Microbiology and biotechnology laboratories grow cultures in flasks that must be kept warm and swirled evenly for hours or days, often overnight with nobody present. They need a benchtop orbital incubator shaker: a heated chamber with a shaking table, under a hinged hood through which the cultures can be watched. One person loads it from the front, sets time, speed and temperature, and leaves it running.

Flasks break and leak, so spilled medium must not reach the drive or the mains parts. Users wipe everything down with detergent or 70% ethanol. Our existing trays and racks must fit: each is held by four M5 screws on a 362 x 414 mm pattern. Mains comes through a standard 230 V cord with an IEC C13 connector. We expect to build 1,500 a year.

| Need | Target or limit |
|---|---|
| Orbit, set by the users' methods | 20 mm diameter, ±0.5 mm, table level |
| Speed | 20 to 450 rpm |
| Load on the table | 18 kg |
| Behaviour on a smooth bench | stays put at every load and speed |
| Largest ware | 1 L flasks, 131 mm across, 225 mm high |
| Chamber temperature | room + 8 K to 70 °C |
| Heating fault | independent shut-off below 100 °C, stays off until reset |
| Spill held | 2.5 L, drainable |
| Hood | at most 25 N at the hand; stays up by itself when open |
| Drive with the hood lifted | off before the front edge has risen 10 mm |
| Size, shut | 650 wide, 850 deep, 600 mm high |
| Height, open | 950 mm |
| Mass | 60 kg |
| Mains input | 1,300 W |

The designer's answer:

**What the orbit does to the machine**

The circle is small but the forces aren't. At 450 rpm a mass on a 10 mm radius sees 47.1² x 0.010 = 22 m/s², so 18 kg pulls sideways with 400 N, in a direction that turns with the table. I want a tenth in hand, so I size the drive for 20 kg at 500 rpm: 27.4 m/s² and 550 N.

The load also sits high. If its centre is 80 mm above the table, it is about 138 mm above the bearings that carry it, and the overturning moment is 550 x 0.138 = 76 N m, once round per turn.

A single central spindle with a link to stop rotation is the simplest drive. At the brief's limits it would take 400 x 0.138 = 55 N m. On two small bearings 17 mm apart that is 3.2 kN each, close to the static rating of a 6202. A longer spindle would raise the table. Two parallel cranks have a dead point where the follower can reverse. So I use three equal cranks on a 120 mm radius, one driven. They keep the table from turning and spread the moment over a wide base.

The moment still swings each crank's axial load by 76 / (1.5 x 0.12) = 420 N. The weight on each is only about 77 N, so every crank is lifted by some 350 N once a turn. Nothing may slide axially. M6 end screws and thick washers clamp the inner rings, and the outer rings sit between a lip and a circlip. Because the load turns with the crank, the outer rings get the tight fit and the journals the sliding one.

Three cranks and one rigid plate are overconstrained. The base is 8 mm aluminium plate with all three seats bored in one set-up. The upper bearing cups have 0.5 mm of float each way in the drive plate, and are screwed tight only when the drive turns freely by hand.

**Balance for a load I don't know**

Without counterweights, the 3.7 kg of moving parts plus 18 kg would shake the housing with 480 N at 450 rpm. Balancing the full load leaves 400 N when the table is empty. I balance the middle. Each crank carries a half disc of steel, 90 mm radius and 12 mm thick, worth about 45 kg mm. Together they balance about 13.5 kg at the throw. The remainder is then (13.5 - 3.7) x 22.2 = 218 N empty and 182 N full. The worst case is then well below 400 N but not zero, so an accelerometer on the control board lets the controller slow or stop the drive. The feet are rigid, with 3 mm rubber pads, since soft feet would let the machine sway in its speed range.

**Turning it**

A brushless 24 V motor drives the first crank through a 4 mm round belt, from a 36 mm to a 180 mm belt diameter. The 5:1 ratio puts 20 to 450 rpm at 100 to 2,250 rpm on a motor regulated from 30 to 3,000. The belt is weldable cord, so a new one can be drawn round from the open rear and joined there. The motor slides 8 mm to tension it.

**Keeping medium out of the drive**

The drive is under the chamber, so something must pass through the floor. One central column would need a single opening, but the 3 mm table would then overhang it by about 200 mm on every side. Four 16 mm posts cut the overhang at the sides to 108 mm. They rise through 44 mm openings. Each post sweeps to 18 mm from the opening's centre, leaving 4 mm. Around each opening a welded collar ends 18 mm above the tray's rim and 3 mm under the table, so the tray overflows before a collar does.

The stainless tray is pressed in one piece with raised seats for the collars, because folded corners would be seams to leak. It holds 533 x 509 x 11 mm less the seats, 2.9 L, and drains by a hose at the rear, which runs on round the left side to a tap at the front. An EPDM lip leads drips from the hood into it. Inlet, relay and power supply hang on the rear cover above the rim.

**Heat behind a wall**

A heater in the floor would lie under the spills. I put a 1,000 W tubular element in a shaft behind a steel partition. Two fans draw air from the duct under the roof, blow it down over the element, and it returns through low grilles across the table. With 1.4 m² of chamber skin and a pessimistic 10 W/m²K, holding 50 K over the room takes 700 W.

The duct and the heater shaft are steel, with ceramic fibre board above, behind and below the hot air, and foam at the sides and under the tray. A Pt1000 sensor controls a solid state relay. A bimetal cut-out with manual reset, set to 90 °C, is in series with the heater.

**The hood**

The hood is acrylic: an 8 mm panel bent hot across top and front, cemented between 10 mm cheeks. Polycarbonate is tougher, but it scratches sooner and must be dried before bending. Metal sleeves take the clamping force of the screws, and soft silicone pads hold the acrylic in place.

Two 90 N gas springs act 38 mm from the pivots when shut, giving 6.8 N m against roughly 17 N m of hood weight. The rest holds the hood on its sponge seals and needs 18 N at the handle, 555 mm out. At 75° the lever has grown to 114 mm and the springs hold the hood against stop pins. A magnet in the left cheek and a reed sensor in the wall stop the drive.

**Making and assembling it**

At 1,500 a year most of the housing is sheet, laser cut or turret punched and bent: stainless inside, powder-coated steel outside. Bearing housings, eccentrics, pulleys and posts are turned. The console earns a mould, because twelve screw bosses, the window recess and the switch pocket come out in one ABS part. Its keys are embossed in a polyester foil over switches on the board. Motor, fans, heater, bearings, gas springs, power supply and relay are bought.

Bearings and eccentrics go into their wells, then on to the base, followed by pulley, weights, motor, belt, cups and drive plate. The chamber is built on the bench and lowered over the posts. Console, table, seals, side covers and hood follow, then the wired rear cover, the top cover and last the drain's outer hose with its tap.

**Against the brief**

- Orbit: met on the drawing; the 10 mm throw is held to a 0.03 mm position tolerance, and bearing play, magnified by the cranks' overhang, adds some 0.2 mm on the diameter, within the ±0.5 mm. A level table isn't shown: the height tolerances of cranks, cups and posts have to be added up, and the rigid feet need shims on a sloping bench.
- Speed range: covered by the ratio, but the top speed isn't reached at every load, as the next line shows. Load of 18 kg: sized for 20 kg; a long loaded run is to be tested.
- Staying put: missed on the feet alone. Empty at 450 rpm, 218 N against about 490 N of weight needs a friction coefficient of 0.44, which a smooth bench may not give. The controller then slows the drive, so full speed isn't promised at every load. So four polyamide rings come in the box, 70 mm across, 12 mm high and bored 40.5 mm for the 40 mm feet. Acrylic foam tape holds each to the bench on 26 cm², where a quarter of those 218 N, 55 N, makes 0.02 N/mm², or 0.08 if play leaves one ring to take it all. The shaker can then no longer be shifted at will, and the rings' hold is to be tested, also after wiping with ethanol.
- Existing trays: met, with four M5 nuts in the table on the 362 x 414 mm pattern.
- Flasks: met. With 30 mm allowed for the tray, the rear necks clear the duct by about 24 mm.
- Temperature: at 70 °C in a 20 °C room the 1,000 W heater has 300 W left over the 700 W of losses, enough to warm 18 m³/h of fresh air. That inflow and control near room temperature are to be tested.
- Heating fault: cut-out fitted; the air temperature at which it trips is to be tested.
- Spill: met for the amount. The tray has room for 2.9 L against 2.5 L, on a level bench, and its drain ends in a tap, as an open hose would let a spill run out at the rear. The hose reaches round to the front, since a shaker standing in bench rings can't be turned to get at its rear. The tap lies 56 mm below the tray's floor and takes a hose to a bucket. Keeping liquid from the drive and the mains parts is to be tested, above all at the mains rocker, which sits low in the console's right end. The rocker is sealed to IP65, since wet cloths reach it too.
- Hood force: met within 25 N, 18 N to open and 15 N to close with the gas springs at room temperature. Straight after a run at 70 °C their gas pushes about a sixth harder, which adds 2 x 90 x 0.17 x 0.114 / 0.555 = 6.3 N and brings closing to some 21 N. Springs of 100 N would bring it to some 26 N, just over the limit, so the order must rule out any above 97 N. The hood stays up when open, but below about 28° it must be lowered by hand. There a separate damper must slow the hood, or it drops on fingers; the springs hang rod down, with their oil at the wrong end for that. Higher up, damping would add to those 21 N. Room for the damper is still to be found.
- Drive off: expected at about 5 mm of rise, to be tested.
- Size: met, about 616 x 803 x 530 mm shut, with the drain hose and the bench rings, of 650 x 850 x 600, and 850 mm high open, of 950.
- Mass: met, about 50 kg of 60.
- Mains: met, 1,120 W of 1,300 through a C14 inlet.
- Wiping with ethanol: missed on the hood. Acrylic crazes, so it gets soapy water only. The panes must become polycarbonate, which scratches sooner; bent and bonded samples are first to be tested with ethanol and with the users' detergents, as alkaline ones attack it. The ABS console and its window join those tests. Ethanol left in the chamber is a fire hazard too: its vapour ignites at around 400 °C, and the element can reach 530 °C. A cooler element or a forced airing before heating must be worked out before release.

Other weak spots remain. The duct's nine intake slots total 42 cm² against 91 cm² of fan opening, so airflow will be below the fans' rating; it is to be measured, and more slots cut if the element runs too hot. Fresh air enters under the hood's front edge, so the chamber isn't gas-tight. The probe socket takes only an angled plug with the hood shut. The drain hose passes a 17 mm hole that leaves more room than the 2.4 mm vents; a grommet, not yet drawn, must close it. The bent panel needs an oven anneal before cementing, which the shop must still arrange. Costs aren't worked out.

**Not yet in the model below**

- Bench rings with their tape, hood damper, and grommet for the drain hose: no release without them.
- Cooler element or forced airing, against ethanol vapour: no release without one of the two.
- Polycarbonate hood: holds up release too, until its samples pass.

design.py (build123d, millimetres) builds the pieces and their assembly, and ends with product, the parts list, where each made piece names the folder of its shop programs. Its other words: bodies: what moves as one, the first standing still; joins: how the copies of a body hold; joints: a tree, each at 0 in the pose drawn; holds_by: the pair that keeps a setting, or hand, or load; stops: copies that meet at the end of a range; loops: pins that close a linkage; couples: gears, screws, belts and cables; cables: drawn only; order: each copy with the way it comes from, and how far; show: about six seconds of the product at work; carries: the load of its use; yearly: how many are made in a year; spec: the ratings, loads, sizes and flows of such a product; tolerances: datums, sizes and fits that matter, by piece. Part 1 of 3:

FILE: design.py
"""Benchtop orbital incubator shaker with a lift-up hood: 20 mm orbit, 10 to 500 rpm, 20 kg, to 80 C."""
import math

from build123d import *


SIDES = (-1, 1)  # left, right
CUT, STANDING = Mode.SUBTRACT, (Align.CENTER, Align.CENTER, Align.MIN)
CLEAR = {3: 3.4, 4: 4.5, 5: 5.5, 6: 6.6}
LOOSE = {4: 5.2, 5: 6.6}  # clearance holes across bends
CLINCH = {3: 4.2, 4: 5.4, 5: 6.4}  # holes for self-clinching nuts, of the hardened grade that goes into stainless

# Housing, seen from the side (y, z)
TOE, SILL, KNEE, BROW = (-221, 20), (-168, 106), (30, 203), (127, 525)
NAPE, HIP, HEEL = (362, 516), (369, 116), (332, 20)
COVER_X, COVER_T, COVER_R = 287.5, 1.5, 3
WALL_X, WALL_T = 267.5, 2
WALL_OUT = WALL_X + WALL_T
LINER_T, LINER_R, FLANGE = 1, 1.5, 18
FOAM_T = 10
COVER_SCREWS = [(-157, 76), (-183, 39), (299, 378), (305, 85)]
LINER_SCREWS = [(-80, 134), (46, 213), (240, 143)]
TOP_SCREW_X, TOP_SCREW_Y = 258, (188, 334)  # button heads, as the sheet is too thin to countersink
REAR_SCREW_X, REAR_SCREW_Z = 279.5, (150, 470)
RIB_W, RIB_H, RIB_PITCH = 5, 1.5, 41
RIBS = [((131 + k * RIB_PITCH, 301 - 2 * k), 215, 75) for k in range(3)] + [((67, 86), 265, 0)]  # middle, length, angle
SEAM_Y, DUCT_SCREW_Y, DUCT_SCREW_X = 160, 141, (-230, 0, 230)
COVER_SLOT = (137, 513)
GROMMETS = [(215, 470), (120, 60)]
CLIPS = {-1: [(-110, 60), (60, 60)], 1: [(y, z) for z in (45, 70) for y in (-110, 100, 280)]}
SEAL_T, SEAL_GAP, SEAL_X = 8, 5.5, (268, 290)  # soft foam, which the shut hood's 3 kPa squeezes
TOP_SEAL_T, TOP_SEAL_W = 5, 12

# Chamber
TRAY_Z, TRAY_H, TRAY_Y, TRAY_OPENING, TRAY_RIM = 110, 12, (-236, 275), 44, 5  # it holds 2.9 l
COLLAR_T, COLLAR_H, MAT_T, MAT_Y = 2, 24, 6, -186
DRAIN, DRAIN_OUT_Z = (-150, 250), 55
HOSE_X, HOSE_END, HOSE_CLIPS = COVER_X + COVER_T + 9.5, -150, [(y, DRAIN_OUT_Z) for y in (-120, 60, 240)]  # round the left side to a tap at the front
PARTITION_Y, PARTITION_Z = 272, 119
GRILLE_L, GRILLE_PITCH, GRILLE_Z, GRILLE_ROWS = 110, 139, 217, 12
SLOT_W, SLOT_PITCH, INTAKE_L, INTAKE_PITCH = 5, 10, 95, 100
DUCT_FACE, DUCT_PROUD, DUCT_Z, INTAKE_DOWN, SOCKET_X = 58, 3, 402, 35, -228
FAN_X, FAN_Z, FAN_PITCH, FAN_BORE = 90, 458, 71.5, 76
BULKHEAD_Y, BULKHEAD_Z, BULKHEAD_SCREWS, CEILING = 312, 156, [(323, 190), (323, 470)], 13  # the ceiling lies so far under the roof
HEATER_Y, HEATER_PITCH, HEATER_LOW, HEATER_Z = 292, 110, 176, 430
CUTOUT_Z, CUTOUT_PITCH = 470, 24
PROBE = (160, 395)

# On the rear cover (x, z), all but the cooling fan behind the chamber and above the tray's rim
INLET, SUPPLY, RELAY, TAB_X = (200, 143), (110, 225), (205, 230), 235
INLET_HOLES, SUPPLY_HOLES, RELAY_HOLES = 40, (77, 105), 47.6
COOLING, VENT, TOP_VENT_Z = (118, 67), (64, 2.4), 350

# Hood
NOTCH, RIDGE = (-234, 106), (-264, 137)
HOOD_FRONT = [(-179, 497), (-198, 473), (-259.5, 136)]  # the lower edge has no seal: fresh air enters there
HOOD_T, HOOD_R, CHEEK_X, CHEEK_T = 8, 10, 272, 10
BRACKET_X, BRACKET_T, BRACKET_W, BRACKET_L, BRACKET_REACH = CHEEK_X + CHEEK_T, 3, 57, 138, 78
PIVOT, LUG_R, LUG_DEPTH, LUG_HEEL, HOOD_OPEN = (154, 513), 8, 22, 46, 75
BLOCK_T, BLOCK_TOP, BLOCK_SCREWS, PIVOT_BORE, STOP_BORE = 10.5, 7, [(-6, -24), (38, -14), (38, -44)], 6.02, 5.97
CHEEK_SCREWS = [(40, 29), (112, 29)]  # down the wall's edge, ahead of it
PLATE_SCREW_X, PLATE_SCREW_IN, BACKING_T = (220, 260), 22, 4
ARM_T, ARM_GAP = 6, 7.5
SLEEVE_D, PAD_T, PAD_GAP = 8, 2.5, 2  # the screws clamp metal sleeves, and only silicone pads press on the acrylic
SENSOR_X, SENSOR_UP, MAGNET_D, MAGNET_T = 279, 25, 6, 3  # the reed opens once the hood's front edge has risen some 5 mm
STRUT_X = CHEEK_X - ARM_GAP - ARM_T
STRUT_LOW, STRUT_HIGH, STRUT_L, STRUT_RISE, STRUT_END, STRUT_BODY = (66, 179), (100, 407), 365, 9, 16, 180
HANDLE_D, HANDLE_L, HANDLE_X, HANDLE_UP, HANDLE_POST, HANDLE_SEAT, HANDLE_NECK = 12, 310, 120, 29, 24, 4, 6.5
HANDLE_PAD = 3
NECK_L = HOOD_T + 0.8 * HANDLE_PAD

# Console; on its face y runs up the slope from the ridge and z stands out
SLOPE, CONSOLE_X, CONSOLE_T, CONSOLE_END = 35.7, 288.5, 3, 4
NOSE_X, NOSE_Y, SHOULDER_Y, LEDGE_Y = 74, -144, -83, 61
FOIL, FOIL_T, FILTER_T = [(141, -23), (141, -112), (72, -132)], 0.254, 0.5  # 10 mil film
WINDOW, WINDOW_Y, READOUT_PITCH = (206, 25), -58.5, 64
FILTER = (WINDOW[0] + 8, WINDOW[1] + 8)  # the foil laps and seals its rim
KEY_D, KEY_H, KEY_GAP, KEY_TRAVEL, PLUNGER_H = 15, 0.8, 0.1, 0.3, 9.5
KEYS = [(k * READOUT_PITCH + x, y) for k in (-1, 0, 1) for x, y in ((-11, -86), (7, -86), (7, -104))] + [(-120, -70)]
BOARD, BOARD_Y, BOARD_DEPTH, BOARD_T = (270, 88), -69, PLUNGER_H + KEY_GAP + FOIL_T - KEY_H, 1.6
BOARD_SCREWS = [(-96, -99), (-33, -99), (31, -99), (92, -99), (-125, -50), (-58, -42), (70, -42), (125, -50)]
BOSS_X, BOSS_Y, BOSS_DEPTH = 256, (-44, -70), 20
ROCKER, ROCKER_X = (-252, 66), 287.2

# Drive
THROW, ORBIT_Y, CRANK_CIRCLE = 10, 23, 120
FOOT_H, FOOT_PAD, FOOT_X, FOOT_Y = 20, 3, 269, (-172, 260)  # on so thin a pad the loaded shaker sways at 1300 rpm
BASE_T, BASE_SCREW_X, BASE_SCREW_Y = 8, 257, (-120, 45, 210)
BASE_Z = FOOT_H + BASE_T
JOURNAL, BEARING_D, BEARING_W, BALL_D, SPACER_L = 15, 35, 11, 6, 6  # bearing 6202
RING_SEAT, SHAFT_SEAT = BEARING_D - 0.03, JOURNAL - 0.01  # about P7 and g6: the load turns with the crank, so only the outer rings are tight
HOUSING_D, HOUSING_FLANGE, HOUSING_PCD, LIP, MOUTH = 44, 68, 56, 3, 5
WELL_SPIGOT, WELL_T, CUP_SPIGOT, CUP_T, CUP_FLOAT = 15, 5, 7, 8, 1
WELL_SEAT = 2 * BEARING_W + SPACER_L
LOW_BEARING_Z = BASE_Z - WELL_SPIGOT + LIP
WEB_D, WEB_Z, WEB_T = 40, 51, 10
PLATE_Z, PLATE_T = 89, 8
PIN_BEARING_Z = PLATE_Z + CUP_SPIGOT - LIP - BEARING_W
END_GAP, END_WASHER_T = 0.5, 3  # a load lifts each crank once a turn, so both journals end inside their bearings, and screws clamp the inner rings
END_SCREW, END_TAPPED, END_DRILLED = 6, 15, 18
JOURNAL_ENDS = LOW_BEARING_Z + END_GAP, PIN_BEARING_Z + BEARING_W - END_GAP
WEIGHT_R, WEIGHT_T = 90, 12  # three weights balance 13.5 kg at the throw, the table and half its load; the control board slows or stops a shaker that sways
WEIGHT_SCREWS, PULLEY_SCREWS = [(-9, 10), (9, 10)], [(-50, 20), (50, 20)]
BELT_D, LARGE_PULLEY, SMALL_PULLEY, BELT_SPAN = 4, 180, 36, 164
BELT_Z = WEB_Z + WEB_T / 2
MOTOR_Y, MOTOR_Z, MOTOR_PCD, MOUNT_T = ORBIT_Y + CRANK_CIRCLE + BELT_SPAN, BELT_Z + 12, 38, 2
MOUNT_HOLES, TAKE_UP = [(s * 62, y) for s in SIDES for y in (-19, 3)], 8  # the motor slides back to tension the belt
TABLE, TABLE_Z, TABLE_T, TABLE_SKIRT = (436, 450), 146, 3, 20
POSTS, POST_D, TRAY_FIXINGS = (204, 270), 16, (362, 414)
POST_L = TABLE_Z - TABLE_T - PLATE_Z - PLATE_T


def way(a, b):
    return (Vector(b) - Vector(a)).normalized()


def left(v):
    return Vector(-v.Y, v.X)


def shifted(path, d):
    """The polyline that runs d to the left of path."""
    normals = [left(way(a, b)) for a, b in zip(path, path[1:])]
    return [Vector(p) + (m + n) * (d / (1 + m.dot(n))) for p, m, n in zip(path, normals[:1] + normals, normals + normals[-1:])]


def on_line(a, b, y=None, z=None, off=0):
    """The point at y or z of the line that runs off to the left of a-b."""
    a, b = shifted([a, b], off)
    return a + (b - a) * ((y - a.X) / (b.X - a.X) if z is None else (z - a.Y) / (b.Y - a.Y))


def edge(down, ahead):
    """A point measured from the top of the wall's front edge."""
    return Vector(BROW) + way(BROW, KNEE) * down - left(way(BROW, KNEE)) * ahead


def roof(y, under=0):
    return on_line(BROW, NAPE, y=y, off=-under)


def back(z, inside=0):
    return on_line(NAPE, HIP, z=z, off=-inside)


def across(x, p, facing=1):
    """A place at a side-view point, with z along +x or -x."""
    p = Vector(p)
    return Plane((x, p.X, p.Y), (0, facing, 0), (facing, 0, 0)).location


def upon(x, p, normal):
    """A place at a side-view point, with z along a side-view normal."""
    p, normal = Vector(p), Vector(normal)
    return Plane((x, p.X, p.Y), (1, 0, 0), (0, normal.X, normal.Y)).location


def corners(size):
    return [Pos(i * size[0] / 2, j * size[1] / 2) for i in SIDES for j in SIDES]


def ring(diameter, count, start=0):
    return [Rot(0, 0, start + 360 * k / count) * Pos(diameter / 2, 0) for k in range(count)]


def both_sides(half):
    return [*half, *((-x, y) for x, y in reversed(half))]


FLIP = Rot(180, 0, 0)
ROOF_UP, BACK_OUT, SKIRT_OUT, EDGE_OUT = left(way(BROW, NAPE)), left(way(NAPE, HIP)), left(way(HIP, HEEL)), left(way(KNEE, BROW))
HOOD_PATH = [edge(5, SEAL_GAP), *HOOD_FRONT]
HOOD_WAY, FRONT_WAY = way(*HOOD_PATH[:2]), way(HOOD_PATH[3], HOOD_PATH[2])
SEAL_PATH = [(NOTCH[0] + 1, NOTCH[1]), SILL, KNEE, BROW]
FACE = Pos(0, *RIDGE) * Rot(SLOPE, 0, 0)
INTAKE = upon(0, edge(INTAKE_DOWN, DUCT_PROUD), EDGE_OUT)
INLET_AT = upon(INLET[0], back(INLET[1], COVER_T), BACK_OUT)
SUPPLY_AT, RELAY_AT = (upon(x, back(z, 2 * COVER_T), -BACK_OUT) for x, z in (SUPPLY, RELAY))
COOLING_AT = upon(COOLING[0], on_line(HIP, HEEL, z=COOLING[1]) - SKIRT_OUT * 2 * COVER_T, -SKIRT_OUT)
TABS = [upon(TAB_X, p, normal) for p, normal in ((back(INLET[1], 2 * COVER_T), -BACK_OUT), ((BULKHEAD_Y + LINER_T, 310), (1, 0)), (roof(345, COVER_T), -ROOF_UP))]
SENSOR_AT = upon(-SENSOR_X, Vector(SILL) + way(SILL, KNEE) * SENSOR_UP, left(way(SILL, KNEE)))
MAGNET_AT = SENSOR_AT * Pos(SENSOR_X - CHEEK_X - CHEEK_T / 2, 0, SEAL_GAP)
MAGNET_POCKET = across(-BRACKET_X, (0, 0)).inverse() * MAGNET_AT
ROCKER_AT = across(ROCKER_X, ROCKER) * Rot(0, 0, 90)
CUTOUT_AT = upon(0, (BULKHEAD_Y + LINER_T, CUTOUT_Z), (1, 0))
FANS = [upon(s * FAN_X, (PARTITION_Y, FAN_Z), (-1, 0)) for s in SIDES]
GLANDS = [upon(s * 1.5 * HEATER_PITCH, (BULKHEAD_Y, HEATER_Z), (1, 0)) for s in SIDES]
HANDLE_FEET = [upon(s * HANDLE_X, Vector(HOOD_PATH[3]) + FRONT_WAY * HANDLE_UP, left(FRONT_WAY)) for s in SIDES]
HINGE_LINE = upon(0, HOOD_PATH[0] + HOOD_WAY * PLATE_SCREW_IN, -left(HOOD_WAY))
HINGE_HOLES = [HINGE_LINE * Pos(s * x, 0) for s in SIDES for x in PLATE_SCREW_X]
TOP_SCREWS = [upon(s * TOP_SCREW_X, roof(y), ROOF_UP) for s in SIDES for y in TOP_SCREW_Y]
REAR_SCREWS = [upon(s * REAR_SCREW_X, back(z, COVER_T), BACK_OUT) for s in SIDES for z in REAR_SCREW_Z]
ROOF_AT = upon(0, roof(DUCT_SCREW_Y), ROOF_UP)
DUCT_SCREWS = [ROOF_AT * Pos(x, 0) for x in DUCT_SCREW_X]
CRANK_PATTERN = [Pos(p.position) for p in ring(2 * CRANK_CIRCLE, 3, 90)]
CRANKS = [Pos(0, ORBIT_Y) * p for p in CRANK_PATTERN]
ORBIT = Pos(0, ORBIT_Y - THROW)
PINS = [ORBIT * p for p in CRANK_PATTERN]
HOUSING_SCREWS, MOTOR_SCREWS = ring(HOUSING_PCD, 3), ring(MOTOR_PCD, 4, 45)
FEET = [Pos(s * FOOT_X, y) for s in SIDES for y in FOOT_Y]
BASE_SCREWS = [Pos(s * BASE_SCREW_X, y) for s in SIDES for y in BASE_SCREW_Y]
SUPPLY_SCREWS, RELAY_SCREWS = [SUPPLY_AT * p for p in corners(SUPPLY_HOLES)], [RELAY_AT * p for p in ring(RELAY_HOLES, 2, 90)]
INLET_SCREWS, COOLING_SCREWS = [INLET_AT * p for p in ring(INLET_HOLES, 2)], [COOLING_AT * p for p in corners((FAN_PITCH, FAN_PITCH))]
WELL_SCREWS, MOUNT_SCREWS = [c * p for c in CRANKS for p in HOUSING_SCREWS], [Pos(x, MOTOR_Y + y) for x, y in MOUNT_HOLES]
EARTHS = [Pos(178 + 18 * k, 315) for k in range(5)]  # one screw for each earth lead
CONSOLE_SCREWS = [FACE * Pos(s * BOSS_X, y, -BOSS_DEPTH - WALL_T) * FLIP for s in SIDES for y in BOSS_Y]
ACCESS_D, ACCESS = 16, [Pos(x, y + (z - FOOT_H - BASE_T / 2) * math.tan(math.radians(SLOPE))) for x, y, z in (p.position for p in CONSOLE_SCREWS)]  # a driver reaches them from below
BASE_HOLES, BASE_THREADS = {LOOSE[5]: BASE_SCREWS, ACCESS_D: ACCESS}, {4: EARTHS, 5: WELL_SCREWS + MOUNT_SCREWS, 8: FEET}
STRUT_SHUT = math.dist(STRUT_LOW, STRUT_HIGH)
STOP_PIN = Vector(LUG_HEEL - 4, -LUG_R - 3).rotate(Axis.Z, -HOOD_OPEN)  # from the pivot; the lug's heel meets it
BLOCK_POINTS = [Vector(PIVOT) + p for p in BLOCK_SCREWS]


def outline(points, mode=Mode.ADD):
    add(Face(Wire.make_polygon([Vector(p) for p in points])), mode=mode)


def round_at(sketch, points, radius):
    fillet([sketch.vertices().sort_by_distance(Vector(p))[0] for p in points], radius)


def rod(d, z0, z1, mode=Mode.ADD):
    with Locations((0, 0, (z0 + z1) / 2)):
        Cylinder(d / 2, abs(z1 - z0), mode=mode)


def block(x, y, z0, z1, mode=Mode.ADD):
    with Locations((0, 0, (z0 + z1) / 2)):
        Box(x, y, abs(z1 - z0), mode=mode)


def hexagon(flats, z0, z1, mode=Mode.ADD):
    face = Face(Wire.make_polygon([p.position for p in ring(flats / math.cos(math.pi / 6), 6)]))
    add(Pos(0, 0, z0) * Solid.extrude(face, (0, 0, z1 - z0)), mode=mode)


def holes(places, d, depth=4):
    with Locations(*places):
        rod(d, -depth, depth, CUT)


def band(path, t, r):
    """The section of a bent sheet that lies to the left of path; r is the inside radius."""
    other = shifted(path, t)
    with BuildSketch() as section:
        outline([*path, *reversed(other)])
        for k in range(1, len(path) - 1):
            turns_left = left(way(path[k - 1], path[k])).dot(way(path[k], path[k + 1])) > 0
            round_at(section, [path[k]], r + t * turns_left)
            round_at(section, [other[k]], r + t * (not turns_left))
    return section.sketch


def flange(a, b, out, up, t, r, height, wing=0):
    """A square bend that starts at the edge a-b of a sheet's inner face; wings lengthen the leg toward the corners."""
    a, b = Vector(a), Vector(b)
    with BuildPart() as leg:
        plane = Plane((a + b) / 2, out, Vector(out).cross(Vector(up)))
        with BuildSketch(plane):
            with Locations((0, r)):
                Circle(r + t)
                Circle(r, mode=CUT)
                Rectangle(r + t, r + t, align=(Align.MIN, Align.MAX), mode=Mode.INTERSECT)
        extrude(amount=(b - a).length / 2, both=True)
        with BuildSketch(plane):
            with Locations((r, r)):
                Rectangle(t, height - r, align=Align.MIN)
        extrude(amount=(b - a).length / 2 + wing, both=True)
    return leg.part


def side_flanges(a, b):
    """Both flanges of a liner panel, along its inner face from a to b in the side view; they rise to the left of a-b."""
    a, b, up, x = Vector(a), Vector(b), left(way(a, b)), WALL_X - LINER_T - LINER_R
    return [flange((s * x, a.X, a.Y), (s * x, b.X, b.Y), (s, 0, 0), (0, up.X, up.Y), LINER_T, LINER_R, FLANGE) for s in SIDES]


# ---- Housing
def make_base():
    with BuildPart() as base:
        with BuildSketch() as plan:
            outline(both_sides([(72, -353.5), (284, -280.5), (284, -225), (286, -200), (286, 328)]))
            fillet(plan.vertices(), 6)
        extrude(amount=BASE_T)
        for d, places in {HOUSING_D: CRANKS, **BASE_HOLES, **BASE_THREADS}.items():
            holes(places, d, BASE_T)
    return base.part


def make_inner_wall(side):
    """Lies in the side view, its chamber face on z = 0."""
    t, bend, outward = WALL_T, 2 * WALL_T, Vector(0, 0, side)
    sill, knee, _ = shifted([SILL, KNEE, BROW], -bend)
    slope = Vector(1, 0).rotate(Axis.Z, SLOPE)
    desk = [Vector(RIDGE) + slope * y - left(slope) * (BOSS_DEPTH + bend) for y in (BOSS_Y[1] - 8, BOSS_Y[0] + 8)]
    under, floor, ledge = COVER_T + bend, BASE_Z + bend, SILL[1] - CONSOLE_T - 1
    with BuildPart() as wall:
        with BuildSketch():
            outline([(-280, floor), *desk, (-266, ledge), on_line(sill, knee, z=ledge), knee, edge(under, -bend), roof(165, under),
                     roof(352, under), back(500, 2 * COVER_T + bend), back(HIP[1], 2 * COVER_T + bend), (HEEL[0] - 2, floor)])
            with Locations(ROCKER):
                RectangleRounded(32, 38, 3, mode=CUT)
        extrude(amount=t, dir=outward)
        for a, b, out in ((sill + way(sill, knee) * 6, knee - way(sill, knee) * 12, left(way(sill, knee))),
                          (knee + way(KNEE, BROW) * 12, edge(42, -bend), EDGE_OUT),
                          (back(490, 2 * COVER_T + bend), back(130, 2 * COVER_T + bend), BACK_OUT)):
            add(flange(a + outward * t, b + outward * t, out, outward, t, t, COVER_X - WALL_OUT - 0.5))
        tabs = [(roof(y - 12, under), roof(y + 12, under), ROOF_UP) for y in TOP_SCREW_Y]
        for a, b, out in (*tabs, (*desk, left(slope)), ((-145, floor), (235, floor), (0, -1))):
            add(flange(a, b, out, -outward, t, t, 20))
        flat = across(side * WALL_X, (0, 0)).inverse()
        holes([flat * p for p in TOP_SCREWS + REAR_SCREWS] + BULKHEAD_SCREWS, CLINCH[4])
        holes([flat * Pos(0, 0, BASE_Z) * p for p in BASE_SCREWS], CLINCH[5])
        holes([flat * FACE * Pos(side * BOSS_X, y, -BOSS_DEPTH) for y in BOSS_Y], 6)
        holes(COVER_SCREWS, 7.1)
        holes([STRUT_LOW], 10.2)
        holes(LINER_SCREWS, LOOSE[4])
        holes(BLOCK_POINTS, CLEAR[5])
        holes(CLIPS[side], 5)
        if side < 0:
            holes(GROMMETS, 16)
            holes([PROBE, flat * SENSOR_AT], 8)
    return wall.part


def rib(length):
    with BuildPart() as bead:
        with BuildSketch():
            SlotOverall(length + 2 * RIB_H, RIB_W + 2 * RIB_H)
        extrude(amount=RIB_H, taper=45)
    return bead.part


def make_side_cover(side):
    """Lies in the side view, its inner face on z = 0."""
    t, bend, outward = COVER_T, COVER_T + COVER_R, Vector(0, 0, side)
    start, end = roof(PIVOT[0] + 22, bend), roof(NAPE[0], bend)
    with BuildPart() as cover:
        with BuildSketch():
            outline([TOE, SILL, KNEE, BROW, roof(PIVOT[0] + 16, bend) + ROOF_UP * bend, roof(PIVOT[0] + 16, bend), end, HIP, HEEL])
        extrude(amount=t, dir=outward)
        add(flange(start, end, ROOF_UP, -outward, t, COVER_R, COVER_X - WALL_OUT))
        for level, mode in ((t, Mode.ADD), (0, CUT)):  # embossed ribs
            for middle, length, angle in RIBS:
                add(Pos(*middle, side * level) * Rot(0, 0, angle) * Rot(90 - 90 * side, 0, 0) * rib(length), mode=mode)
        holes(COVER_SCREWS, LOOSE[5])
        holes([PIVOT], 8)
        if side < 0:
            holes(HOSE_CLIPS, 5)
        with Locations(COVER_SLOT):
            block(8, 12, -t, t, CUT)
    return cover.part


def make_top_cover():
    with BuildPart() as cover:
        with BuildSketch(Plane.YZ):
            add(band([back(NAPE[1] - 16), NAPE, roof(SEAM_Y + 0.5)], COVER_T, COVER_R))
        extrude(amount=WALL_OUT - 1, both=True)
        holes(TOP_SCREWS, LOOSE[4])
    return cover.part


def make_rear_cover():
    with BuildPart() as cover:
        with BuildSketch(Plane.YZ):
            add(band(shifted([on_line(HIP, HEEL, z=FOOT_H + 2), HIP, back(NAPE[1] - 6)], COVER_T), COVER_T, COVER_R))
        extrude(amount=COVER_X - 0.5, both=True)
        holes(REAR_SCREWS, LOOSE[4])
        for places, d in ((SUPPLY_SCREWS + INLET_SCREWS, CLEAR[3]), (RELAY_SCREWS, CLINCH[4]), (COOLING_SCREWS, CLEAR[4])):
            holes(places, d)
        holes([upon(DRAIN[0], on_line(HIP, HEEL, z=DRAIN_OUT_Z), SKIRT_OUT)], 17)
        with Locations(INLET_AT):
            block(27.5, 32, -COVER_T, 0, CUT)  # IEC 60320 C14 inlet
        with BuildSketch(Plane(COOLING_AT)):  # IP 30 vents: room air comes in at the fan, and leaves behind the motor and over the supply
            with GridLocations(5, 0, 13, 1):
                SlotOverall(*VENT, rotation=90)
            with Locations((-32 - COOLING[0], 0)), GridLocations(8, 0, 24, 1):
                SlotOverall(*VENT, rotation=90)
        with BuildSketch(Plane(upon(SUPPLY[0], back(TOP_VENT_Z, 2 * COVER_T), -BACK_OUT))), GridLocations(8, 0, 34, 1):
            SlotOverall(*VENT, rotation=90)
        extrude(amount=-COVER_T, mode=CUT)
    return cover.part


def make_edge_seal(side):
    with BuildPart() as seal:
        with BuildSketch(Plane.YZ.offset(side * SEAL_X[0])):
            add(band([*SEAL_PATH[:3], edge(-1, 0)], SEAL_T, 10))
        extrude(amount=side * (SEAL_X[1] - SEAL_X[0]))
        with Locations(upon(side * (BRACKET_X + BRACKET_T / 2), BROW, EDGE_OUT)):
            Box(BRACKET_T + 1, 80, 3 * SEAL_T, mode=CUT)  # slit for the hinge lug
    return seal.part


def make_top_seal():
    with BuildPart() as seal:
        block(2 * (WALL_X - LINER_T - LINER_R), TOP_SEAL_W, 0, TOP_SEAL_T)
    return seal.part


def make_side_insulation():
    with BuildPart() as mat:
        with BuildSketch():
            outline([(-60, 112), (345, 112), (345, 500), (205, 500), (205, 370), (105, 370), (52, 180)])
        extrude(amount=FOAM_T)
        holes([COVER_SCREWS[2], LINER_SCREWS[2]], 14, FOAM_T)
    return mat.part


def make_roof_insulation():
    with BuildPart() as board:  # lies on the ceiling, between the walls' tabs
        with Locations((0, (BROW[0] + BULKHEAD_Y) / 2 - DUCT_SCREW_Y)):
            block(2 * WALL_X - 44, BULKHEAD_Y - BROW[0], 0, FOAM_T)
        holes([(x, 0) for x in DUCT_SCREW_X], 10, FOAM_T)
    return board.part


def make_rear_insulation():
    top = roof(BULKHEAD_Y, CEILING).Y
    with BuildPart() as board:
        with Locations((0, (BULKHEAD_Z + top) / 2)):
            block(2 * WALL_X - 8, top - BULKHEAD_Z, -FOAM_T, 0)
        holes([(p.position.X, p.position.Z) for p in (*GLANDS, CUTOUT_AT, TABS[1])], 36, FOAM_T)
    return board.part


def make_floor_insulation():
    front, rear = PARTITION_Y + 4, BULKHEAD_Y + LINER_T + FOAM_T
    with BuildPart() as board:  # between the heater shaft and the motor
        with Locations((0, (front + rear) / 2)):
            block(2 * WALL_X - 3, rear - front, -FOAM_T, 0)
    return board.part


def make_tray_insulation():
    with BuildPart() as mat:  # closed-cell; its front edge is squeezed on the console's ledge and shuts the drive bay there
        with Locations((0, (MAT_Y + PARTITION_Y) / 2)):
            block(2 * WALL_X, PARTITION_Y - MAT_Y, -MAT_T, 0)
        holes([Pos(0, ORBIT_Y) * p for p in corners(POSTS)], TRAY_OPENING + 4, MAT_T)
        holes([DRAIN], 20, MAT_T)
    return mat.part


# ---- Chamber
def tray_form(inset, top):
    """The room above the tray's underside (inset 0) or above its inner face (inset one thickness)."""
    with BuildPart() as form:
        with BuildSketch(Plane.XY.offset(inset)):
            with Locations((0, sum(TRAY_Y) / 2)):
                RectangleRounded(2 * (WALL_X - inset), TRAY_Y[1] - TRAY_Y[0] - 2 * inset, 12 - inset)
        extrude(amount=top - inset)
        fillet(form.edges().group_by(Axis.Z)[0], 4 - inset)
        with Locations(*(Pos(0, ORBIT_Y, inset) * p for p in corners(POSTS))):  # raised seats for the collars
            Cone(TRAY_OPENING / 2 + 15, TRAY_OPENING / 2 + 3, TRAY_RIM, align=STANDING, mode=CUT)
    return form.part


def make_spill_tray():
    with BuildPart() as tray:
        add(tray_form(0, TRAY_H))
        add(tray_form(LINER_T, TRAY_H), mode=CUT)
        holes([Pos(0, ORBIT_Y) * p for p in corners(POSTS)], TRAY_OPENING, TRAY_H)
        holes([DRAIN], 8)
    return tray.part


def make_tray_collar():
    """Ends 18 above the tray's rim and 3 under the table, so that neither a spill nor a splash reaches the drive"""
    return make_sleeve(TRAY_OPENING + 2 * COLLAR_T, TRAY_OPENING, COLLAR_H)


def lip_section():
    rim = Vector(TRAY_Y[0], TRAY_Z + TRAY_H)
    return [*(on_line(NOTCH, RIDGE, z=RIDGE[1] - down, off=0.3) for down in (5.5, 8)), *(rim + Vector(p) for p in ((-2, 1.5), (-2, -7), (0, -7), (0, 0), (12, 0), (12, 1.2), (0, 3)))]


def make_drip_lip():
    with BuildPart() as lip:  # bears on the console under the hood's edge, and leads what runs down the hood into the tray
        with BuildSketch(Plane.YZ):
            outline(lip_section())
        extrude(amount=WALL_X, both=True)
    return lip.part


def make_drain_spigot():
    with BuildPart() as spigot:  # for a hose of 8 bore
        with BuildSketch(Plane.XZ):
            outline([(3, LINER_T), (3.9, LINER_T), (3.9, 0), (7, 0), (7, -2), (4.4, -2), (4.4, -16), (3.8, -18), (3, -18)])
        revolve()
    return spigot.part


def make_partition():
    top, rear = roof(PARTITION_Y + LINER_T, CEILING).Y, PARTITION_Y + LINER_T
    with BuildPart() as partition:
        with BuildSketch(Plane.XZ.offset(-PARTITION_Y)):
            x = WALL_X - LINER_T - LINER_R
            outline(both_sides([(x - 10, PARTITION_Z), (x, PARTITION_Z + 10), (x, top - 1), (x - 10, top)]))
            with Locations((0, GRILLE_Z)), GridLocations(GRILLE_PITCH, SLOT_PITCH, 3, GRILLE_ROWS):
                SlotOverall(GRILLE_L, SLOT_W, mode=CUT)
        extrude(amount=-LINER_T)
        add(side_flanges((rear, top - 1), (rear, PARTITION_Z + 10)))
        holes(FANS, FAN_BORE)
        holes([f * p for f in FANS for p in corners((FAN_PITCH, FAN_PITCH))], CLEAR[4])
    return partition.part


def make_air_duct():
    chin, root = edge(DUCT_FACE, DUCT_PROUD), Vector(PARTITION_Y - 0.5, DUCT_Z)
    with BuildPart() as duct:
        with BuildSketch(Plane.YZ):
            crest = Axis(edge(0, DUCT_PROUD), way(KNEE, BROW)).intersect(Axis(Vector(BROW), way(BROW, NAPE)))
            add(band([roof(SEAM_Y), crest, chin, root], LINER_T, LINER_R))
        extrude(amount=WALL_X - LINER_T - LINER_R, both=True)
        add(side_flanges(*shifted([chin + way(chin, root) * 14, root - way(chin, root) * 12], LINER_T)))
        with BuildSketch(Plane(INTAKE)):
            with GridLocations(INTAKE_PITCH, SLOT_PITCH, 3, 3):
                SlotOverall(INTAKE_L, SLOT_W)
            with Locations((SOCKET_X, 0)):
                Circle(8.1)
        extrude(amount=-LINER_T, mode=CUT)
        holes(DUCT_SCREWS, LOOSE[4])
    return duct.part


def make_bulkhead():
    """Ceiling of the whole air path, and back and floor of the heater shaft; the floor's lip lies on the partition."""
    front, top, rear = roof(edge(CEILING, 0).X, CEILING), roof(BULKHEAD_Y, CEILING), BULKHEAD_Y + LINER_T
    with BuildPart() as bulkhead:
        with BuildSketch(Plane.YZ):
            add(band([front, top, (BULKHEAD_Y, BULKHEAD_Z), *((PARTITION_Y + LINER_T, BULKHEAD_Z - down) for down in (0, 12))], LINER_T, LINER_R))
        extrude(amount=WALL_X - LINER_T - LINER_R, both=True)
        with Locations(upon(0, front, ROOF_UP)):  # ahead of its bend the ceiling reaches the walls
            Box(2 * WALL_X - 1, (top - front).length - 6, LINER_T, align=(Align.CENTER, Align.MIN, Align.MIN))
        add(side_flanges((rear, top.Y - 6), (rear, BULKHEAD_Z + 6)))
        holes(lifted(DUCT_SCREWS, -CEILING), 7.1)
        holes([across(s * WALL_X, p) for s in SIDES for p in BULKHEAD_SCREWS], LOOSE[4])
        holes(GLANDS, 14.5)
        holes([CUTOUT_AT * p for p in ring(CUTOUT_PITCH, 2)], CLINCH[3])
    return bulkhead.part


# ---- Hood
def make_hood_panel():
    with BuildPart() as panel:
        with BuildSketch(Plane.YZ):
            add(band([HOOD_PATH[0] + HOOD_WAY * 3.5, *HOOD_FRONT], HOOD_T, HOOD_R))
        extrude(amount=CHEEK_X, both=True)
        holes(HINGE_HOLES, SLEEVE_D + 1.5, HOOD_T + 1)
        holes(HANDLE_FEET, HANDLE_NECK + 0.7, HOOD_T + 1)
    return panel.part


def make_hood_cheek():
    _, sill, knee, _ = shifted(SEAL_PATH, SEAL_GAP)
    step, down = HOOD_PATH[0] + HOOD_WAY * BRACKET_W, left(HOOD_WAY) * BRACKET_T
    with BuildPart() as cheek:
        with BuildSketch() as side:  # the step makes room for the hinge bracket's bend
            outline([edge(8.5, SEAL_GAP), step + down, step + HOOD_WAY * 4, *HOOD_FRONT, (NOTCH[0] - 2, sill.Y), sill, knee])
            round_at(side, HOOD_FRONT[:2], HOOD_R + HOOD_T)
            round_at(side, [sill, knee], 12)
            round_at(side, [step + down], 5)
        extrude(amount=CHEEK_T)
        holes(CHEEK_POINTS, SLEEVE_D + 0.5, CHEEK_T)
        holes([MAGNET_POCKET], MAGNET_D + 0.1, MAGNET_T)
    return cheek.part


def make_hinge_bracket(side):
    """Lies in the side view, its inner face on z = 0."""
    t, outward = BRACKET_T, Vector(0, 0, side)
    rear, front = (HOOD_PATH[0] + left(HOOD_WAY) * t + HOOD_WAY * d for d in (3, BRACKET_W - 2))
    with BuildPart() as bracket:
        with BuildSketch():
            outline([rear, front, edge(BRACKET_L - 20, BRACKET_W), edge(BRACKET_L, 21), edge(BRACKET_L, SEAL_T), on_line(KNEE, BROW, z=PIVOT[1] - LUG_DEPTH, off=SEAL_T),
                     *(Vector(PIVOT) + p for p in ((6, -LUG_DEPTH), (LUG_HEEL - 10, -LUG_R), (LUG_HEEL, -LUG_R), (LUG_HEEL, 0), (LUG_R / 2, LUG_R + 1))),
                     rear - HOOD_WAY * 5 + left(HOOD_WAY) * 2, rear + left(HOOD_WAY) * 2])
            with Locations(PIVOT):
                Circle(4, mode=CUT)
        extrude(amount=t, dir=outward)
        add(flange(rear, front, -left(HOOD_WAY), -outward, t, t, BRACKET_REACH))
        flat = across(side * BRACKET_X, (0, 0)).inverse()
        with Locations(*(flat * p * Pos(0, 0, t) for p in HINGE_HOLES + [across(side * BRACKET_X, edge(*p), side) for p in CHEEK_SCREWS])):
            CounterSinkHole(2.4, 4.5, t + 1, 90)
    return bracket.part


def make_backing_plate():
    pitch = PLATE_SCREW_X[1] - PLATE_SCREW_X[0]
    with BuildPart() as plate:
        with BuildSketch():
            RectangleRounded(pitch + 12, 16, 3)
        extrude(amount=-BACKING_T)
        holes(ring(pitch, 2), 4, BACKING_T)
    return plate.part


def make_strut_arm():
    with BuildPart() as arm:
        with BuildSketch() as side:
            outline([edge(*p) for p in ((31, 39), (31, 19), (76, 19), (92, -20), (132, -20), (132, 21), (120, 39))])
            fillet(side.vertices(), 4)
        extrude(amount=ARM_T)
        holes([edge(*p) for p in CHEEK_SCREWS], 4, ARM_T)
        holes([STRUT_HIGH], 6, ARM_T)
    return arm.part


def make_arm_spacer():
    with BuildPart() as spacer:
        rod(16, 0, ARM_GAP - PAD_GAP)
        rod(SLEEVE_D, 0, ARM_GAP + CHEEK_T)  # passes through the cheek to the hinge bracket
        rod(CLEAR[4], 0, ARM_GAP + CHEEK_T, CUT)
    return spacer.part


def make_strut_boss():
    with BuildPart() as boss:  # welded from behind the wall
        rod(16, 0, WALL_X - STRUT_X)
        rod(10, -WALL_T, 0)
        holes([(0, 0)], 6, WALL_X - STRUT_X)
    return boss.part


def make_hinge_block():
    with BuildPart() as hinge:
        with Locations((16, BLOCK_TOP - 30)):
            block(60, 60, 0, BLOCK_T)
        holes([(0, 0)], PIVOT_BORE, BLOCK_T)
        holes([STOP_PIN], STOP_BORE, BLOCK_T)
        holes(BLOCK_SCREWS, 5, BLOCK_T)
        holes([Pos(0, BLOCK_TOP, BLOCK_T / 2) * Rot(90, 0, 0)], 4, BLOCK_TOP)
    return hinge.part


def make_handle_bar():
    with BuildPart() as bar:
        Cylinder(HANDLE_D / 2, HANDLE_L, rotation=(0, 90, 0))
        chamfer(bar.edges().filter_by(GeomType.CIRCLE), 0.8)
        with Locations(*ring(2 * HANDLE_X, 2)):
            rod(10, HANDLE_SEAT, HANDLE_D, CUT)  # spot face for the post
            rod(4, HANDLE_SEAT - 6.5, HANDLE_SEAT, CUT)
            rod(3.3, HANDLE_SEAT - 7.8, HANDLE_SEAT, CUT)
    return bar.part


def make_handle_post():
    with BuildPart() as post:
        rod(9.5, 0, HANDLE_POST)
        rod(HANDLE_NECK, -NECK_L, 0)  # keeps the screw's pull off the acrylic
        rod(CLEAR[4], -NECK_L, HANDLE_POST, CUT)
    return post.part


# ---- Console
def console_form(wall, end):
    """The console's outside (0, 0), or the room inside its wall and its ends."""
    ridge = Vector(RIDGE) + way(NOTCH, RIDGE) * 20
    rim = [SILL, TOE, (-420, TOE[1])] if not wall else [(-150, SILL[1] - wall), (-150, 0), (-420, 0)]
    shoulder = on_line((NOSE_X, NOSE_Y), (CONSOLE_X, SHOULDER_Y), y=320)
    flare = 170 * math.tan(math.radians(2))
    front = shifted([(-shoulder.X, shoulder.Y), (-NOSE_X, NOSE_Y), (NOSE_X, NOSE_Y), shoulder], wall - flare)
    with BuildPart() as form:
        with BuildSketch(Plane.XY.offset(-170)) as plan:
            outline([*front, *both_sides([(320, 90 if wall else LEDGE_Y)])])
            round_at(plan, front[1:3], 45 - wall)
        extrude(amount=170 - wall, taper=2)
        with BuildSketch(Plane.XZ):  # the ends, with their draft
            outline(both_sides([(CONSOLE_X - end, 0), (CONSOLE_X - end + 3, -170)]))
        extrude(amount=200, both=True, mode=Mode.INTERSECT)
        with BuildSketch(Plane(FACE.inverse() * Plane.YZ.location)):
            outline([*shifted([ridge, NOTCH, SILL], -wall)[:2], *rim, (-420, ridge.Y)])
        extrude(amount=300, both=True, mode=Mode.INTERSECT)
        fillet(form.edges().group_by(Axis.Z)[-1], 1 if wall else 3)
    return form.part


def foil_outline(play=0):
    with BuildSketch() as foil:
        outline(both_sides(FOIL))
        fillet(foil.vertices(), 3)
        if play:
            offset(amount=play)
    return foil.sketch


def rocker_pocket(reach=4):
    """The recess and cut-out for the mains switch; as deep as the wall allows"""
    with BuildPart() as pocket:
        with BuildSketch(Plane((0, 0, 3), (1, 0, 0), (0, 0, -1))):
            Rectangle(45, 40)
        extrude(amount=3, taper=60)
        block(45, 40, 3, reach)
        block(28.5, 22, -3, 0)
    return FACE.inverse() * ROCKER_AT * pocket.part


def make_console():
    with BuildPart() as console:
        add(console_form(0, 0))
        add(console_form(CONSOLE_T, CONSOLE_END), mode=CUT)
        bosses = [(BOARD_SCREWS, BOARD_DEPTH, 6, 2.3), ([(s * BOSS_X, y) for s in SIDES for y in BOSS_Y], BOSS_DEPTH, 8.5, 3.4)]
        for places, depth, d, pilot in bosses:
            with Locations(*((x, y, -depth) for x, y in places)):
                Cone(d / 2, d / 2 + depth / 80, depth - 2, align=STANDING)
                Cone(pilot / 2, pilot / 2 - depth / 110, depth - 2, align=STANDING, mode=CUT)
        with BuildSketch():
            add(foil_outline(0.5))
        extrude(amount=-FOIL_T, mode=CUT)
        with BuildSketch(), Locations((0, WINDOW_Y)):
            RectangleRounded(FILTER[0] + 1, FILTER[1] + 0.6, 2)
        extrude(amount=-FOIL_T - FILTER_T, mode=CUT)
        with BuildSketch():
            with Locations((0, WINDOW_Y)):
                RectangleRounded(WINDOW[0] - 8, WINDOW[1] - 4, 1)
            with Locations(*KEYS):
                Circle(KEY_D / 2)
        extrude(amount=-CONSOLE_T, mode=CUT)
        add(rocker_pocket(), mode=CUT)
    return console.part


def make_key_foil():
    with BuildPart() as foil:
        with BuildSketch():
            add(foil_outline())
            with Locations((0, WINDOW_Y)):
                RectangleRounded(*WINDOW, 2, mode=CUT)
        extrude(amount=FOIL_T)
        for level, mode in ((FOIL_T, Mode.ADD), (0, CUT)):  # embossed keys
            with Locations(*((x, y, level + KEY_H / 2) for x, y in KEYS)):
                Cone(KEY_D / 2 + level, KEY_D / 2 + level - 0.4, KEY_H, mode=mode)
    return foil.part


def make_display_filter():
    with BuildPart() as window:
        with BuildSketch():
            RectangleRounded(*FILTER, 2)
        extrude(amount=FILTER_T)
    return window.part


def make_control_board():
    with BuildPart() as board:
        with Locations((0, BOARD_Y)):
            block(*BOARD, 0, BOARD_T)
        holes(BOARD_SCREWS, 3.6)
    return board.part


# ---- Drive
def bearing_housing(seat, spigot, flange_t, screw_hole):
    top = LIP + seat + MOUTH
    with BuildPart() as housing:
        rod(HOUSING_D, 0, top)
        rod(HOUSING_D + 1, 0, spigot, CUT)
        rod(HOUSING_D - 0.04, 0, spigot)
        chamfer(housing.edges().sort_by(Axis.Z)[0], 0.5)
        rod(HOUSING_FLANGE, spigot, spigot + flange_t)
        rod(BEARING_D - 4, 0, top, CUT)
        rod(RING_SEAT, LIP, top, CUT)
        chamfer(housing.edges().group_by(Axis.Z)[-1], 0.5)
        rod(37, LIP + seat, LIP + seat + 1.7, CUT)  # groove for a DIN 472 circlip
        holes(HOUSING_SCREWS, screw_hole, top)
    return housing.part


def make_bearing_well():
    return bearing_housing(WELL_SEAT, WELL_SPIGOT, WELL_T, CLEAR[5])


def make_bearing_cup():
    return bearing_housing(BEARING_W, CUP_SPIGOT, CUP_T, 5)


def make_bearing_spacer():
    return make_sleeve(BEARING_D - 0.2, BEARING_D - 4, SPACER_L)


def make_inner_spacer():
    return make_sleeve(JOURNAL + 4, JOURNAL + 0.2, SPACER_L)


def make_eccentric():
    low, high = JOURNAL_ENDS
    with BuildPart() as shaft:
        rod(WEB_D - 0.03, WEB_Z, WEB_Z + WEB_T)
        for y, web, shoulder, end in ((0, WEB_Z, LOW_BEARING_Z + WELL_SEAT, low), (-THROW, WEB_Z + WEB_T, PIN_BEARING_Z, high)):
            with Locations((0, y)):
                rod(JOURNAL + 4, web, shoulder)
                rod(SHAFT_SEAT, shoulder, end)
        chamfer(shaft.edges().group_by(Axis.Z)[0] + shaft.edges().group_by(Axis.Z)[-1], 0.5)
        for d, depth in ((END_SCREW, END_TAPPED), (END_SCREW - 1, END_DRILLED)):
            holes([(0, 0, low), (0, -THROW, high)], d, depth)
        holes([(x, y, BELT_Z) for x, y in WEIGHT_SCREWS], 5, WEB_T / 2)
    return shaft.part


def make_counterweight():
    with BuildPart() as weight:
        with BuildSketch() as plan:
            Circle(WEIGHT_R)
            with Locations((0, 1)):
                Rectangle(2 * WEIGHT_R, WEIGHT_R, align=(Align.CENTER, Align.MIN), mode=Mode.INTERSECT)
            fillet(plan.vertices(), 3)
        extrude(amount=WEIGHT_T)
        holes(WEIGHT_SCREWS + PULLEY_SCREWS, CLEAR[5], WEIGHT_T)
    return weight.part


def belt_groove(d):
    """Half section of the 60 degree vee in which the belt's middle runs on diameter d; the rim stands 2 over it."""
    rim, floor = ((BELT_D + h) * math.tan(math.radians(30)) for h in (2, -2.4))
    return [(d / 2 + 2, -rim), (d / 2 - 2.4, -floor), (d / 2 - 2.4, floor), (d / 2 + 2, rim)]


def make_large_pulley():
    r, z = LARGE_PULLEY / 2 + 2, WEB_T / 2
    with BuildPart() as pulley:
        with BuildSketch(Plane.XZ):
            outline([(WEB_D / 2, 0.5 - z), (WEB_D / 2 + 0.5, -z), (r, -z), *belt_groove(LARGE_PULLEY), (r, z), (WEB_D / 2, z)])
        revolve()
        holes(PULLEY_SCREWS, 5, z)
    return pulley.part


def make_motor_pulley():
    r, z = SMALL_PULLEY / 2 + 2, WEB_T / 2
    with BuildPart() as pulley:
        with BuildSketch(Plane.XZ):
            outline([(4, -3 * z), (10, -3 * z), (10, -z), (r, -z), *belt_groove(SMALL_PULLEY), (r, z), (4, z)])
        revolve()
        holes([across(7, (0, -2 * z))], 4)
    return pulley.part


def make_motor_bracket():
    h = MOTOR_Z - BASE_Z - MOUNT_T
    with BuildPart() as bracket:
        with BuildSketch(Plane.XZ):
            add(band(both_sides([(-72, 0), (-46, 0), (-46, h)]), MOUNT_T, MOUNT_T))
        extrude(amount=40, both=True)
        with BuildSketch(Plane.YZ):  # the feet stay clear of the rear cover
            outline([(-37, 0), (13, 0), (13, 12), (21, h - 10), (21, h + MOUNT_T), (-37, h + MOUNT_T)])
        extrude(amount=72, both=True, mode=Mode.INTERSECT)
        with BuildSketch(), Locations(*((x, y - TAKE_UP / 2) for x, y in MOUNT_HOLES)):
            SlotCenterToCenter(TAKE_UP, LOOSE[5], rotation=90)
        extrude(amount=MOUNT_T, mode=CUT)
        holes([(0, 0, h)], 25.3)
        holes([Pos(0, 0, h) * p for p in MOTOR_SCREWS], CLEAR[4])
    return bracket.part


def make_drive_plate():
    with BuildPart() as plate:
        with BuildSketch() as plan:
            outline(both_sides([(116, -149), (146, -60), (146, -14), (116, 160)]))
            fillet(plan.vertices(), 12)
            with Locations((0, -20)):
                RectangleRounded(110, 170, 20, mode=CUT)
        extrude(amount=PLATE_T)
        holes(CRANK_PATTERN, HOUSING_D + CUP_FLOAT, PLATE_T)  # each cup finds its place on its crank pin before it is screwed tight
        holes([c * p for c in CRANK_PATTERN for p in HOUSING_SCREWS], 5 + CUP_FLOAT, PLATE_T)
        holes(corners(POSTS), CLEAR[6], PLATE_T)
    return plate.part


def make_table_post():
    with BuildPart() as post:
        rod(POST_D, 0, POST_L)
        for z, d, depth in ((POST_L, 4, 11), (POST_L, 3.3, 13), (0, 6, 15), (0, 5, 18)):  # the locked M6 below holds it while the table's M4 is undone
            holes([(0, 0, z)], d, depth)
    return post.part


def make_table():
    t = TABLE_T
    x, y = TABLE[0] / 2 - 2 * t, TABLE[1] / 2 - 2 * t
    with BuildPart() as table:
        block(2 * x, 2 * y, -t, 0)
        for s in SIDES:
            add(flange((-x, s * y, -t), (x, s * y, -t), (0, s, 0), (0, 0, -1), t, t, TABLE_SKIRT - t, 2 * t))
            add(flange((s * x, -y, -t), (s * x, y, -t), (s, 0, 0), (0, 0, -1), t, t, TABLE_SKIRT - t, t - 0.5))
        with Locations(*corners(POSTS)):
            CounterSinkHole(2.4, 4.5, t + 1, 90)
        holes(corners(TRAY_FIXINGS), CLINCH[5])  # M5 nuts, for the trays and racks
    return table.part


# ---- Bought parts
def make_sleeve(d, bore, length):
    with BuildPart() as sleeve:
        rod(d, 0, length)
        rod(bore, 0, length, CUT)
    return sleeve.part


def make_button_screw(d, length):
    with BuildPart() as screw:
        with BuildSketch(Plane.XZ):
            with BuildLine():
                Polyline((0.39 * d, 0.55 * d), (0, 0.55 * d), (0, -length), (d / 2, -length), (d / 2, 0), (0.95 * d, 0), (0.95 * d, 0.08 * d))
                RadiusArc((0.95 * d, 0.08 * d), (0.39 * d, 0.55 * d), -d)
            make_face()
        revolve()
        hexagon(0.6 * d, 0.15 * d, d, CUT)
    return screw.part


def make_sunk_screw(d, length):
    with BuildPart() as screw:
        rod(d, -length, 0)
        Cone(d / 2, 1.12 * d, 0.62 * d, align=(Align.CENTER, Align.CENTER, Align.MAX))
        hexagon(0.6 * d, -0.44 * d, 0, CUT)
    return screw.part


def make_tapping_screw(d, length):
    with BuildPart() as screw:
        with BuildSketch(Plane.XZ):
            outline([(0, -length), (0.1 * d, -length), (d / 2, 0.8 * d - length), (d / 2, 0), (0.95 * d, 0), (0.95 * d, 0.48 * d), (0.62 * d, 0.83 * d), (0, 0.83 * d)])
        revolve()
        hexagon(0.6 * d, 0.4 * d, d, CUT)
    return screw.part


def make_set_screw():
    with BuildPart() as screw:
        rod(4, -6, 0)
        hexagon(2, -2.3, 0, CUT)
    return screw.part


def make_nut(flats, d, height):
    with BuildPart() as nut:
        hexagon(flats, 0, height)
        rod(d, 0, height, CUT)
    return nut.part


def make_collared(bore, *steps):
    """A round part from steps of (diameter, from, to)."""
    with BuildPart() as part:
        for step in steps:
            rod(*step)
        if bore:
            holes([(0, 0)], bore, 50)
    return part.part


def make_clinch_nut(d):
    body, height = {3: (6.3, 1.5), 4: (7.9, 2), 5: (8.7, 2)}[d]
    return make_collared(d, (CLINCH[d], -0.9, 0), (body, 0, height))


def make_pivot_bush():
    with BuildPart() as bush:
        rod(8, -3, 0)
        chamfer(bush.edges().sort_by(Axis.Z)[0], 0.6, 0.22, reference=bush.faces().filter_by(GeomType.CYLINDER)[0])
        rod(12, 0, 1)
        rod(6, -3, 1, CUT)
        fillet(bush.edges().group_by(Axis.Z)[-1].sort_by(SortBy.RADIUS)[0], 0.9)
        with Locations((0, -6)):
            block(0.16, 12, -3, 1, CUT)  # the joint
    return bush.part


def make_cable_clip():
    with BuildPart() as clip:
        with BuildSketch(Plane.YZ), Locations((0, 9.5)):
            Circle(8.5)
            Circle(7, mode=CUT)
            Rectangle(1, 10, align=(Align.CENTER, Align.MIN), mode=CUT)
        extrude(amount=4, both=True)
        rod(10, 0, 1.5)
        rod(4.9, -WALL_T, 0)
        with Locations((0, 0, -WALL_T - 4)):
            Cone(1.8, 2.9, 4, align=STANDING)
    return clip.part


def make_circlip(d, bore, t, gap):
    with BuildPart() as clip:
        add(make_sleeve(d, bore, t))
        with Locations((0, -d / 2)):
            block(gap, d, 0, t, CUT)
    return clip.part


def ball_track(play=0):
    return Pos(0, 0, BEARING_W / 2) * Solid.make_torus((JOURNAL + BEARING_D) / 4, BALL_D / 2 + play)

def make_inner_ring():
    with BuildPart() as inner:  # with its row of balls
        add(make_sleeve(21.4, JOURNAL, BEARING_W))
        add(ball_track())
    return inner.part


def make_outer_ring():
    with BuildPart() as outer:
        add(make_sleeve(BEARING_D, 21.5, BEARING_W))
        add(ball_track(0.05), mode=CUT)
        holes([(0, 0, 0), (0, 0, BEARING_W)], 29, 0.3)
    return outer.part


def make_foot():
    with BuildPart() as foot:
        rod(40, FOOT_PAD, FOOT_H)
        rod(38, FOOT_H - 2, FOOT_H, CUT)
    return foot.part


def make_access_plug():
    with BuildPart() as plug:
        rod(ACCESS_D + 4, -1.5, 0)
        rod(ACCESS_D - 0.6, 0, BASE_T - 1)
        rod(ACCESS_D + 0.4, 1, BASE_T - 3)  # ribs
        rod(ACCESS_D - 3, 0, BASE_T, CUT)
    return plug.part


def make_motor():
    with BuildPart() as motor:
        rod(57, 0, 65)
        rod(25, -2, 0)
        rod(8.1, -2, 40, CUT)
        holes(MOTOR_SCREWS, 4, 8)
        with Locations((30, 0)):
            block(8, 20, 50, 60)  # terminals
    return motor.part


def make_motor_shaft():
    with BuildPart() as shaft:
        rod(8, -27, 40)
        with Locations((4.5, 0)):
            block(2, 8, -27, -8, CUT)
    return shaft.part


def make_belt():
    lean = math.degrees(math.asin((LARGE_PULLEY - SMALL_PULLEY) / 2 / BELT_SPAN))
    spoke = Vector(1, 0).rotate(Axis.Z, lean)
    a, b = spoke * (LARGE_PULLEY / 2), Vector(0, BELT_SPAN) + spoke * (SMALL_PULLEY / 2)
    with BuildPart() as belt:
        with BuildLine() as path:
            Line(a, b)
            ThreePointArc(b, (0, BELT_SPAN + SMALL_PULLEY / 2), (-b.X, b.Y))
            Line((-b.X, b.Y), (-a.X, a.Y))
            ThreePointArc((-a.X, a.Y), (0, -LARGE_PULLEY / 2), a)
        with BuildSketch(Plane(a, z_dir=b - a)):
            Circle(BELT_D / 2)
        sweep(path=path.wire())
    return belt.part


def make_drain_hose():
    x, y = DRAIN
    with BuildPart() as hose:
        with BuildLine() as path:
            FilletPolyline((x, y, TRAY_Z - 3), (x, y, DRAIN_OUT_Z), (x, HIP[0], DRAIN_OUT_Z), radius=32)
        with BuildSketch(Plane((x, y, TRAY_Z - 3))):
            Circle(6)
            Circle(4, mode=CUT)
        sweep(path=path.wire())
    return hose.part


def make_front_hose():
    x, y, z = DRAIN[0], HIP[0] + 2, DRAIN_OUT_Z
    with BuildPart() as hose:
        with BuildLine() as path:
            FilletPolyline((x, y, z), (x, y + 46, z), (-HOSE_X, y + 46, z), (-HOSE_X, HOSE_END, z), radius=32)
        with BuildSketch(Plane((x, y, z), z_dir=(0, 1, 0))):
            Circle(6)
            Circle(4, mode=CUT)
        sweep(path=path.wire())
    return hose.part
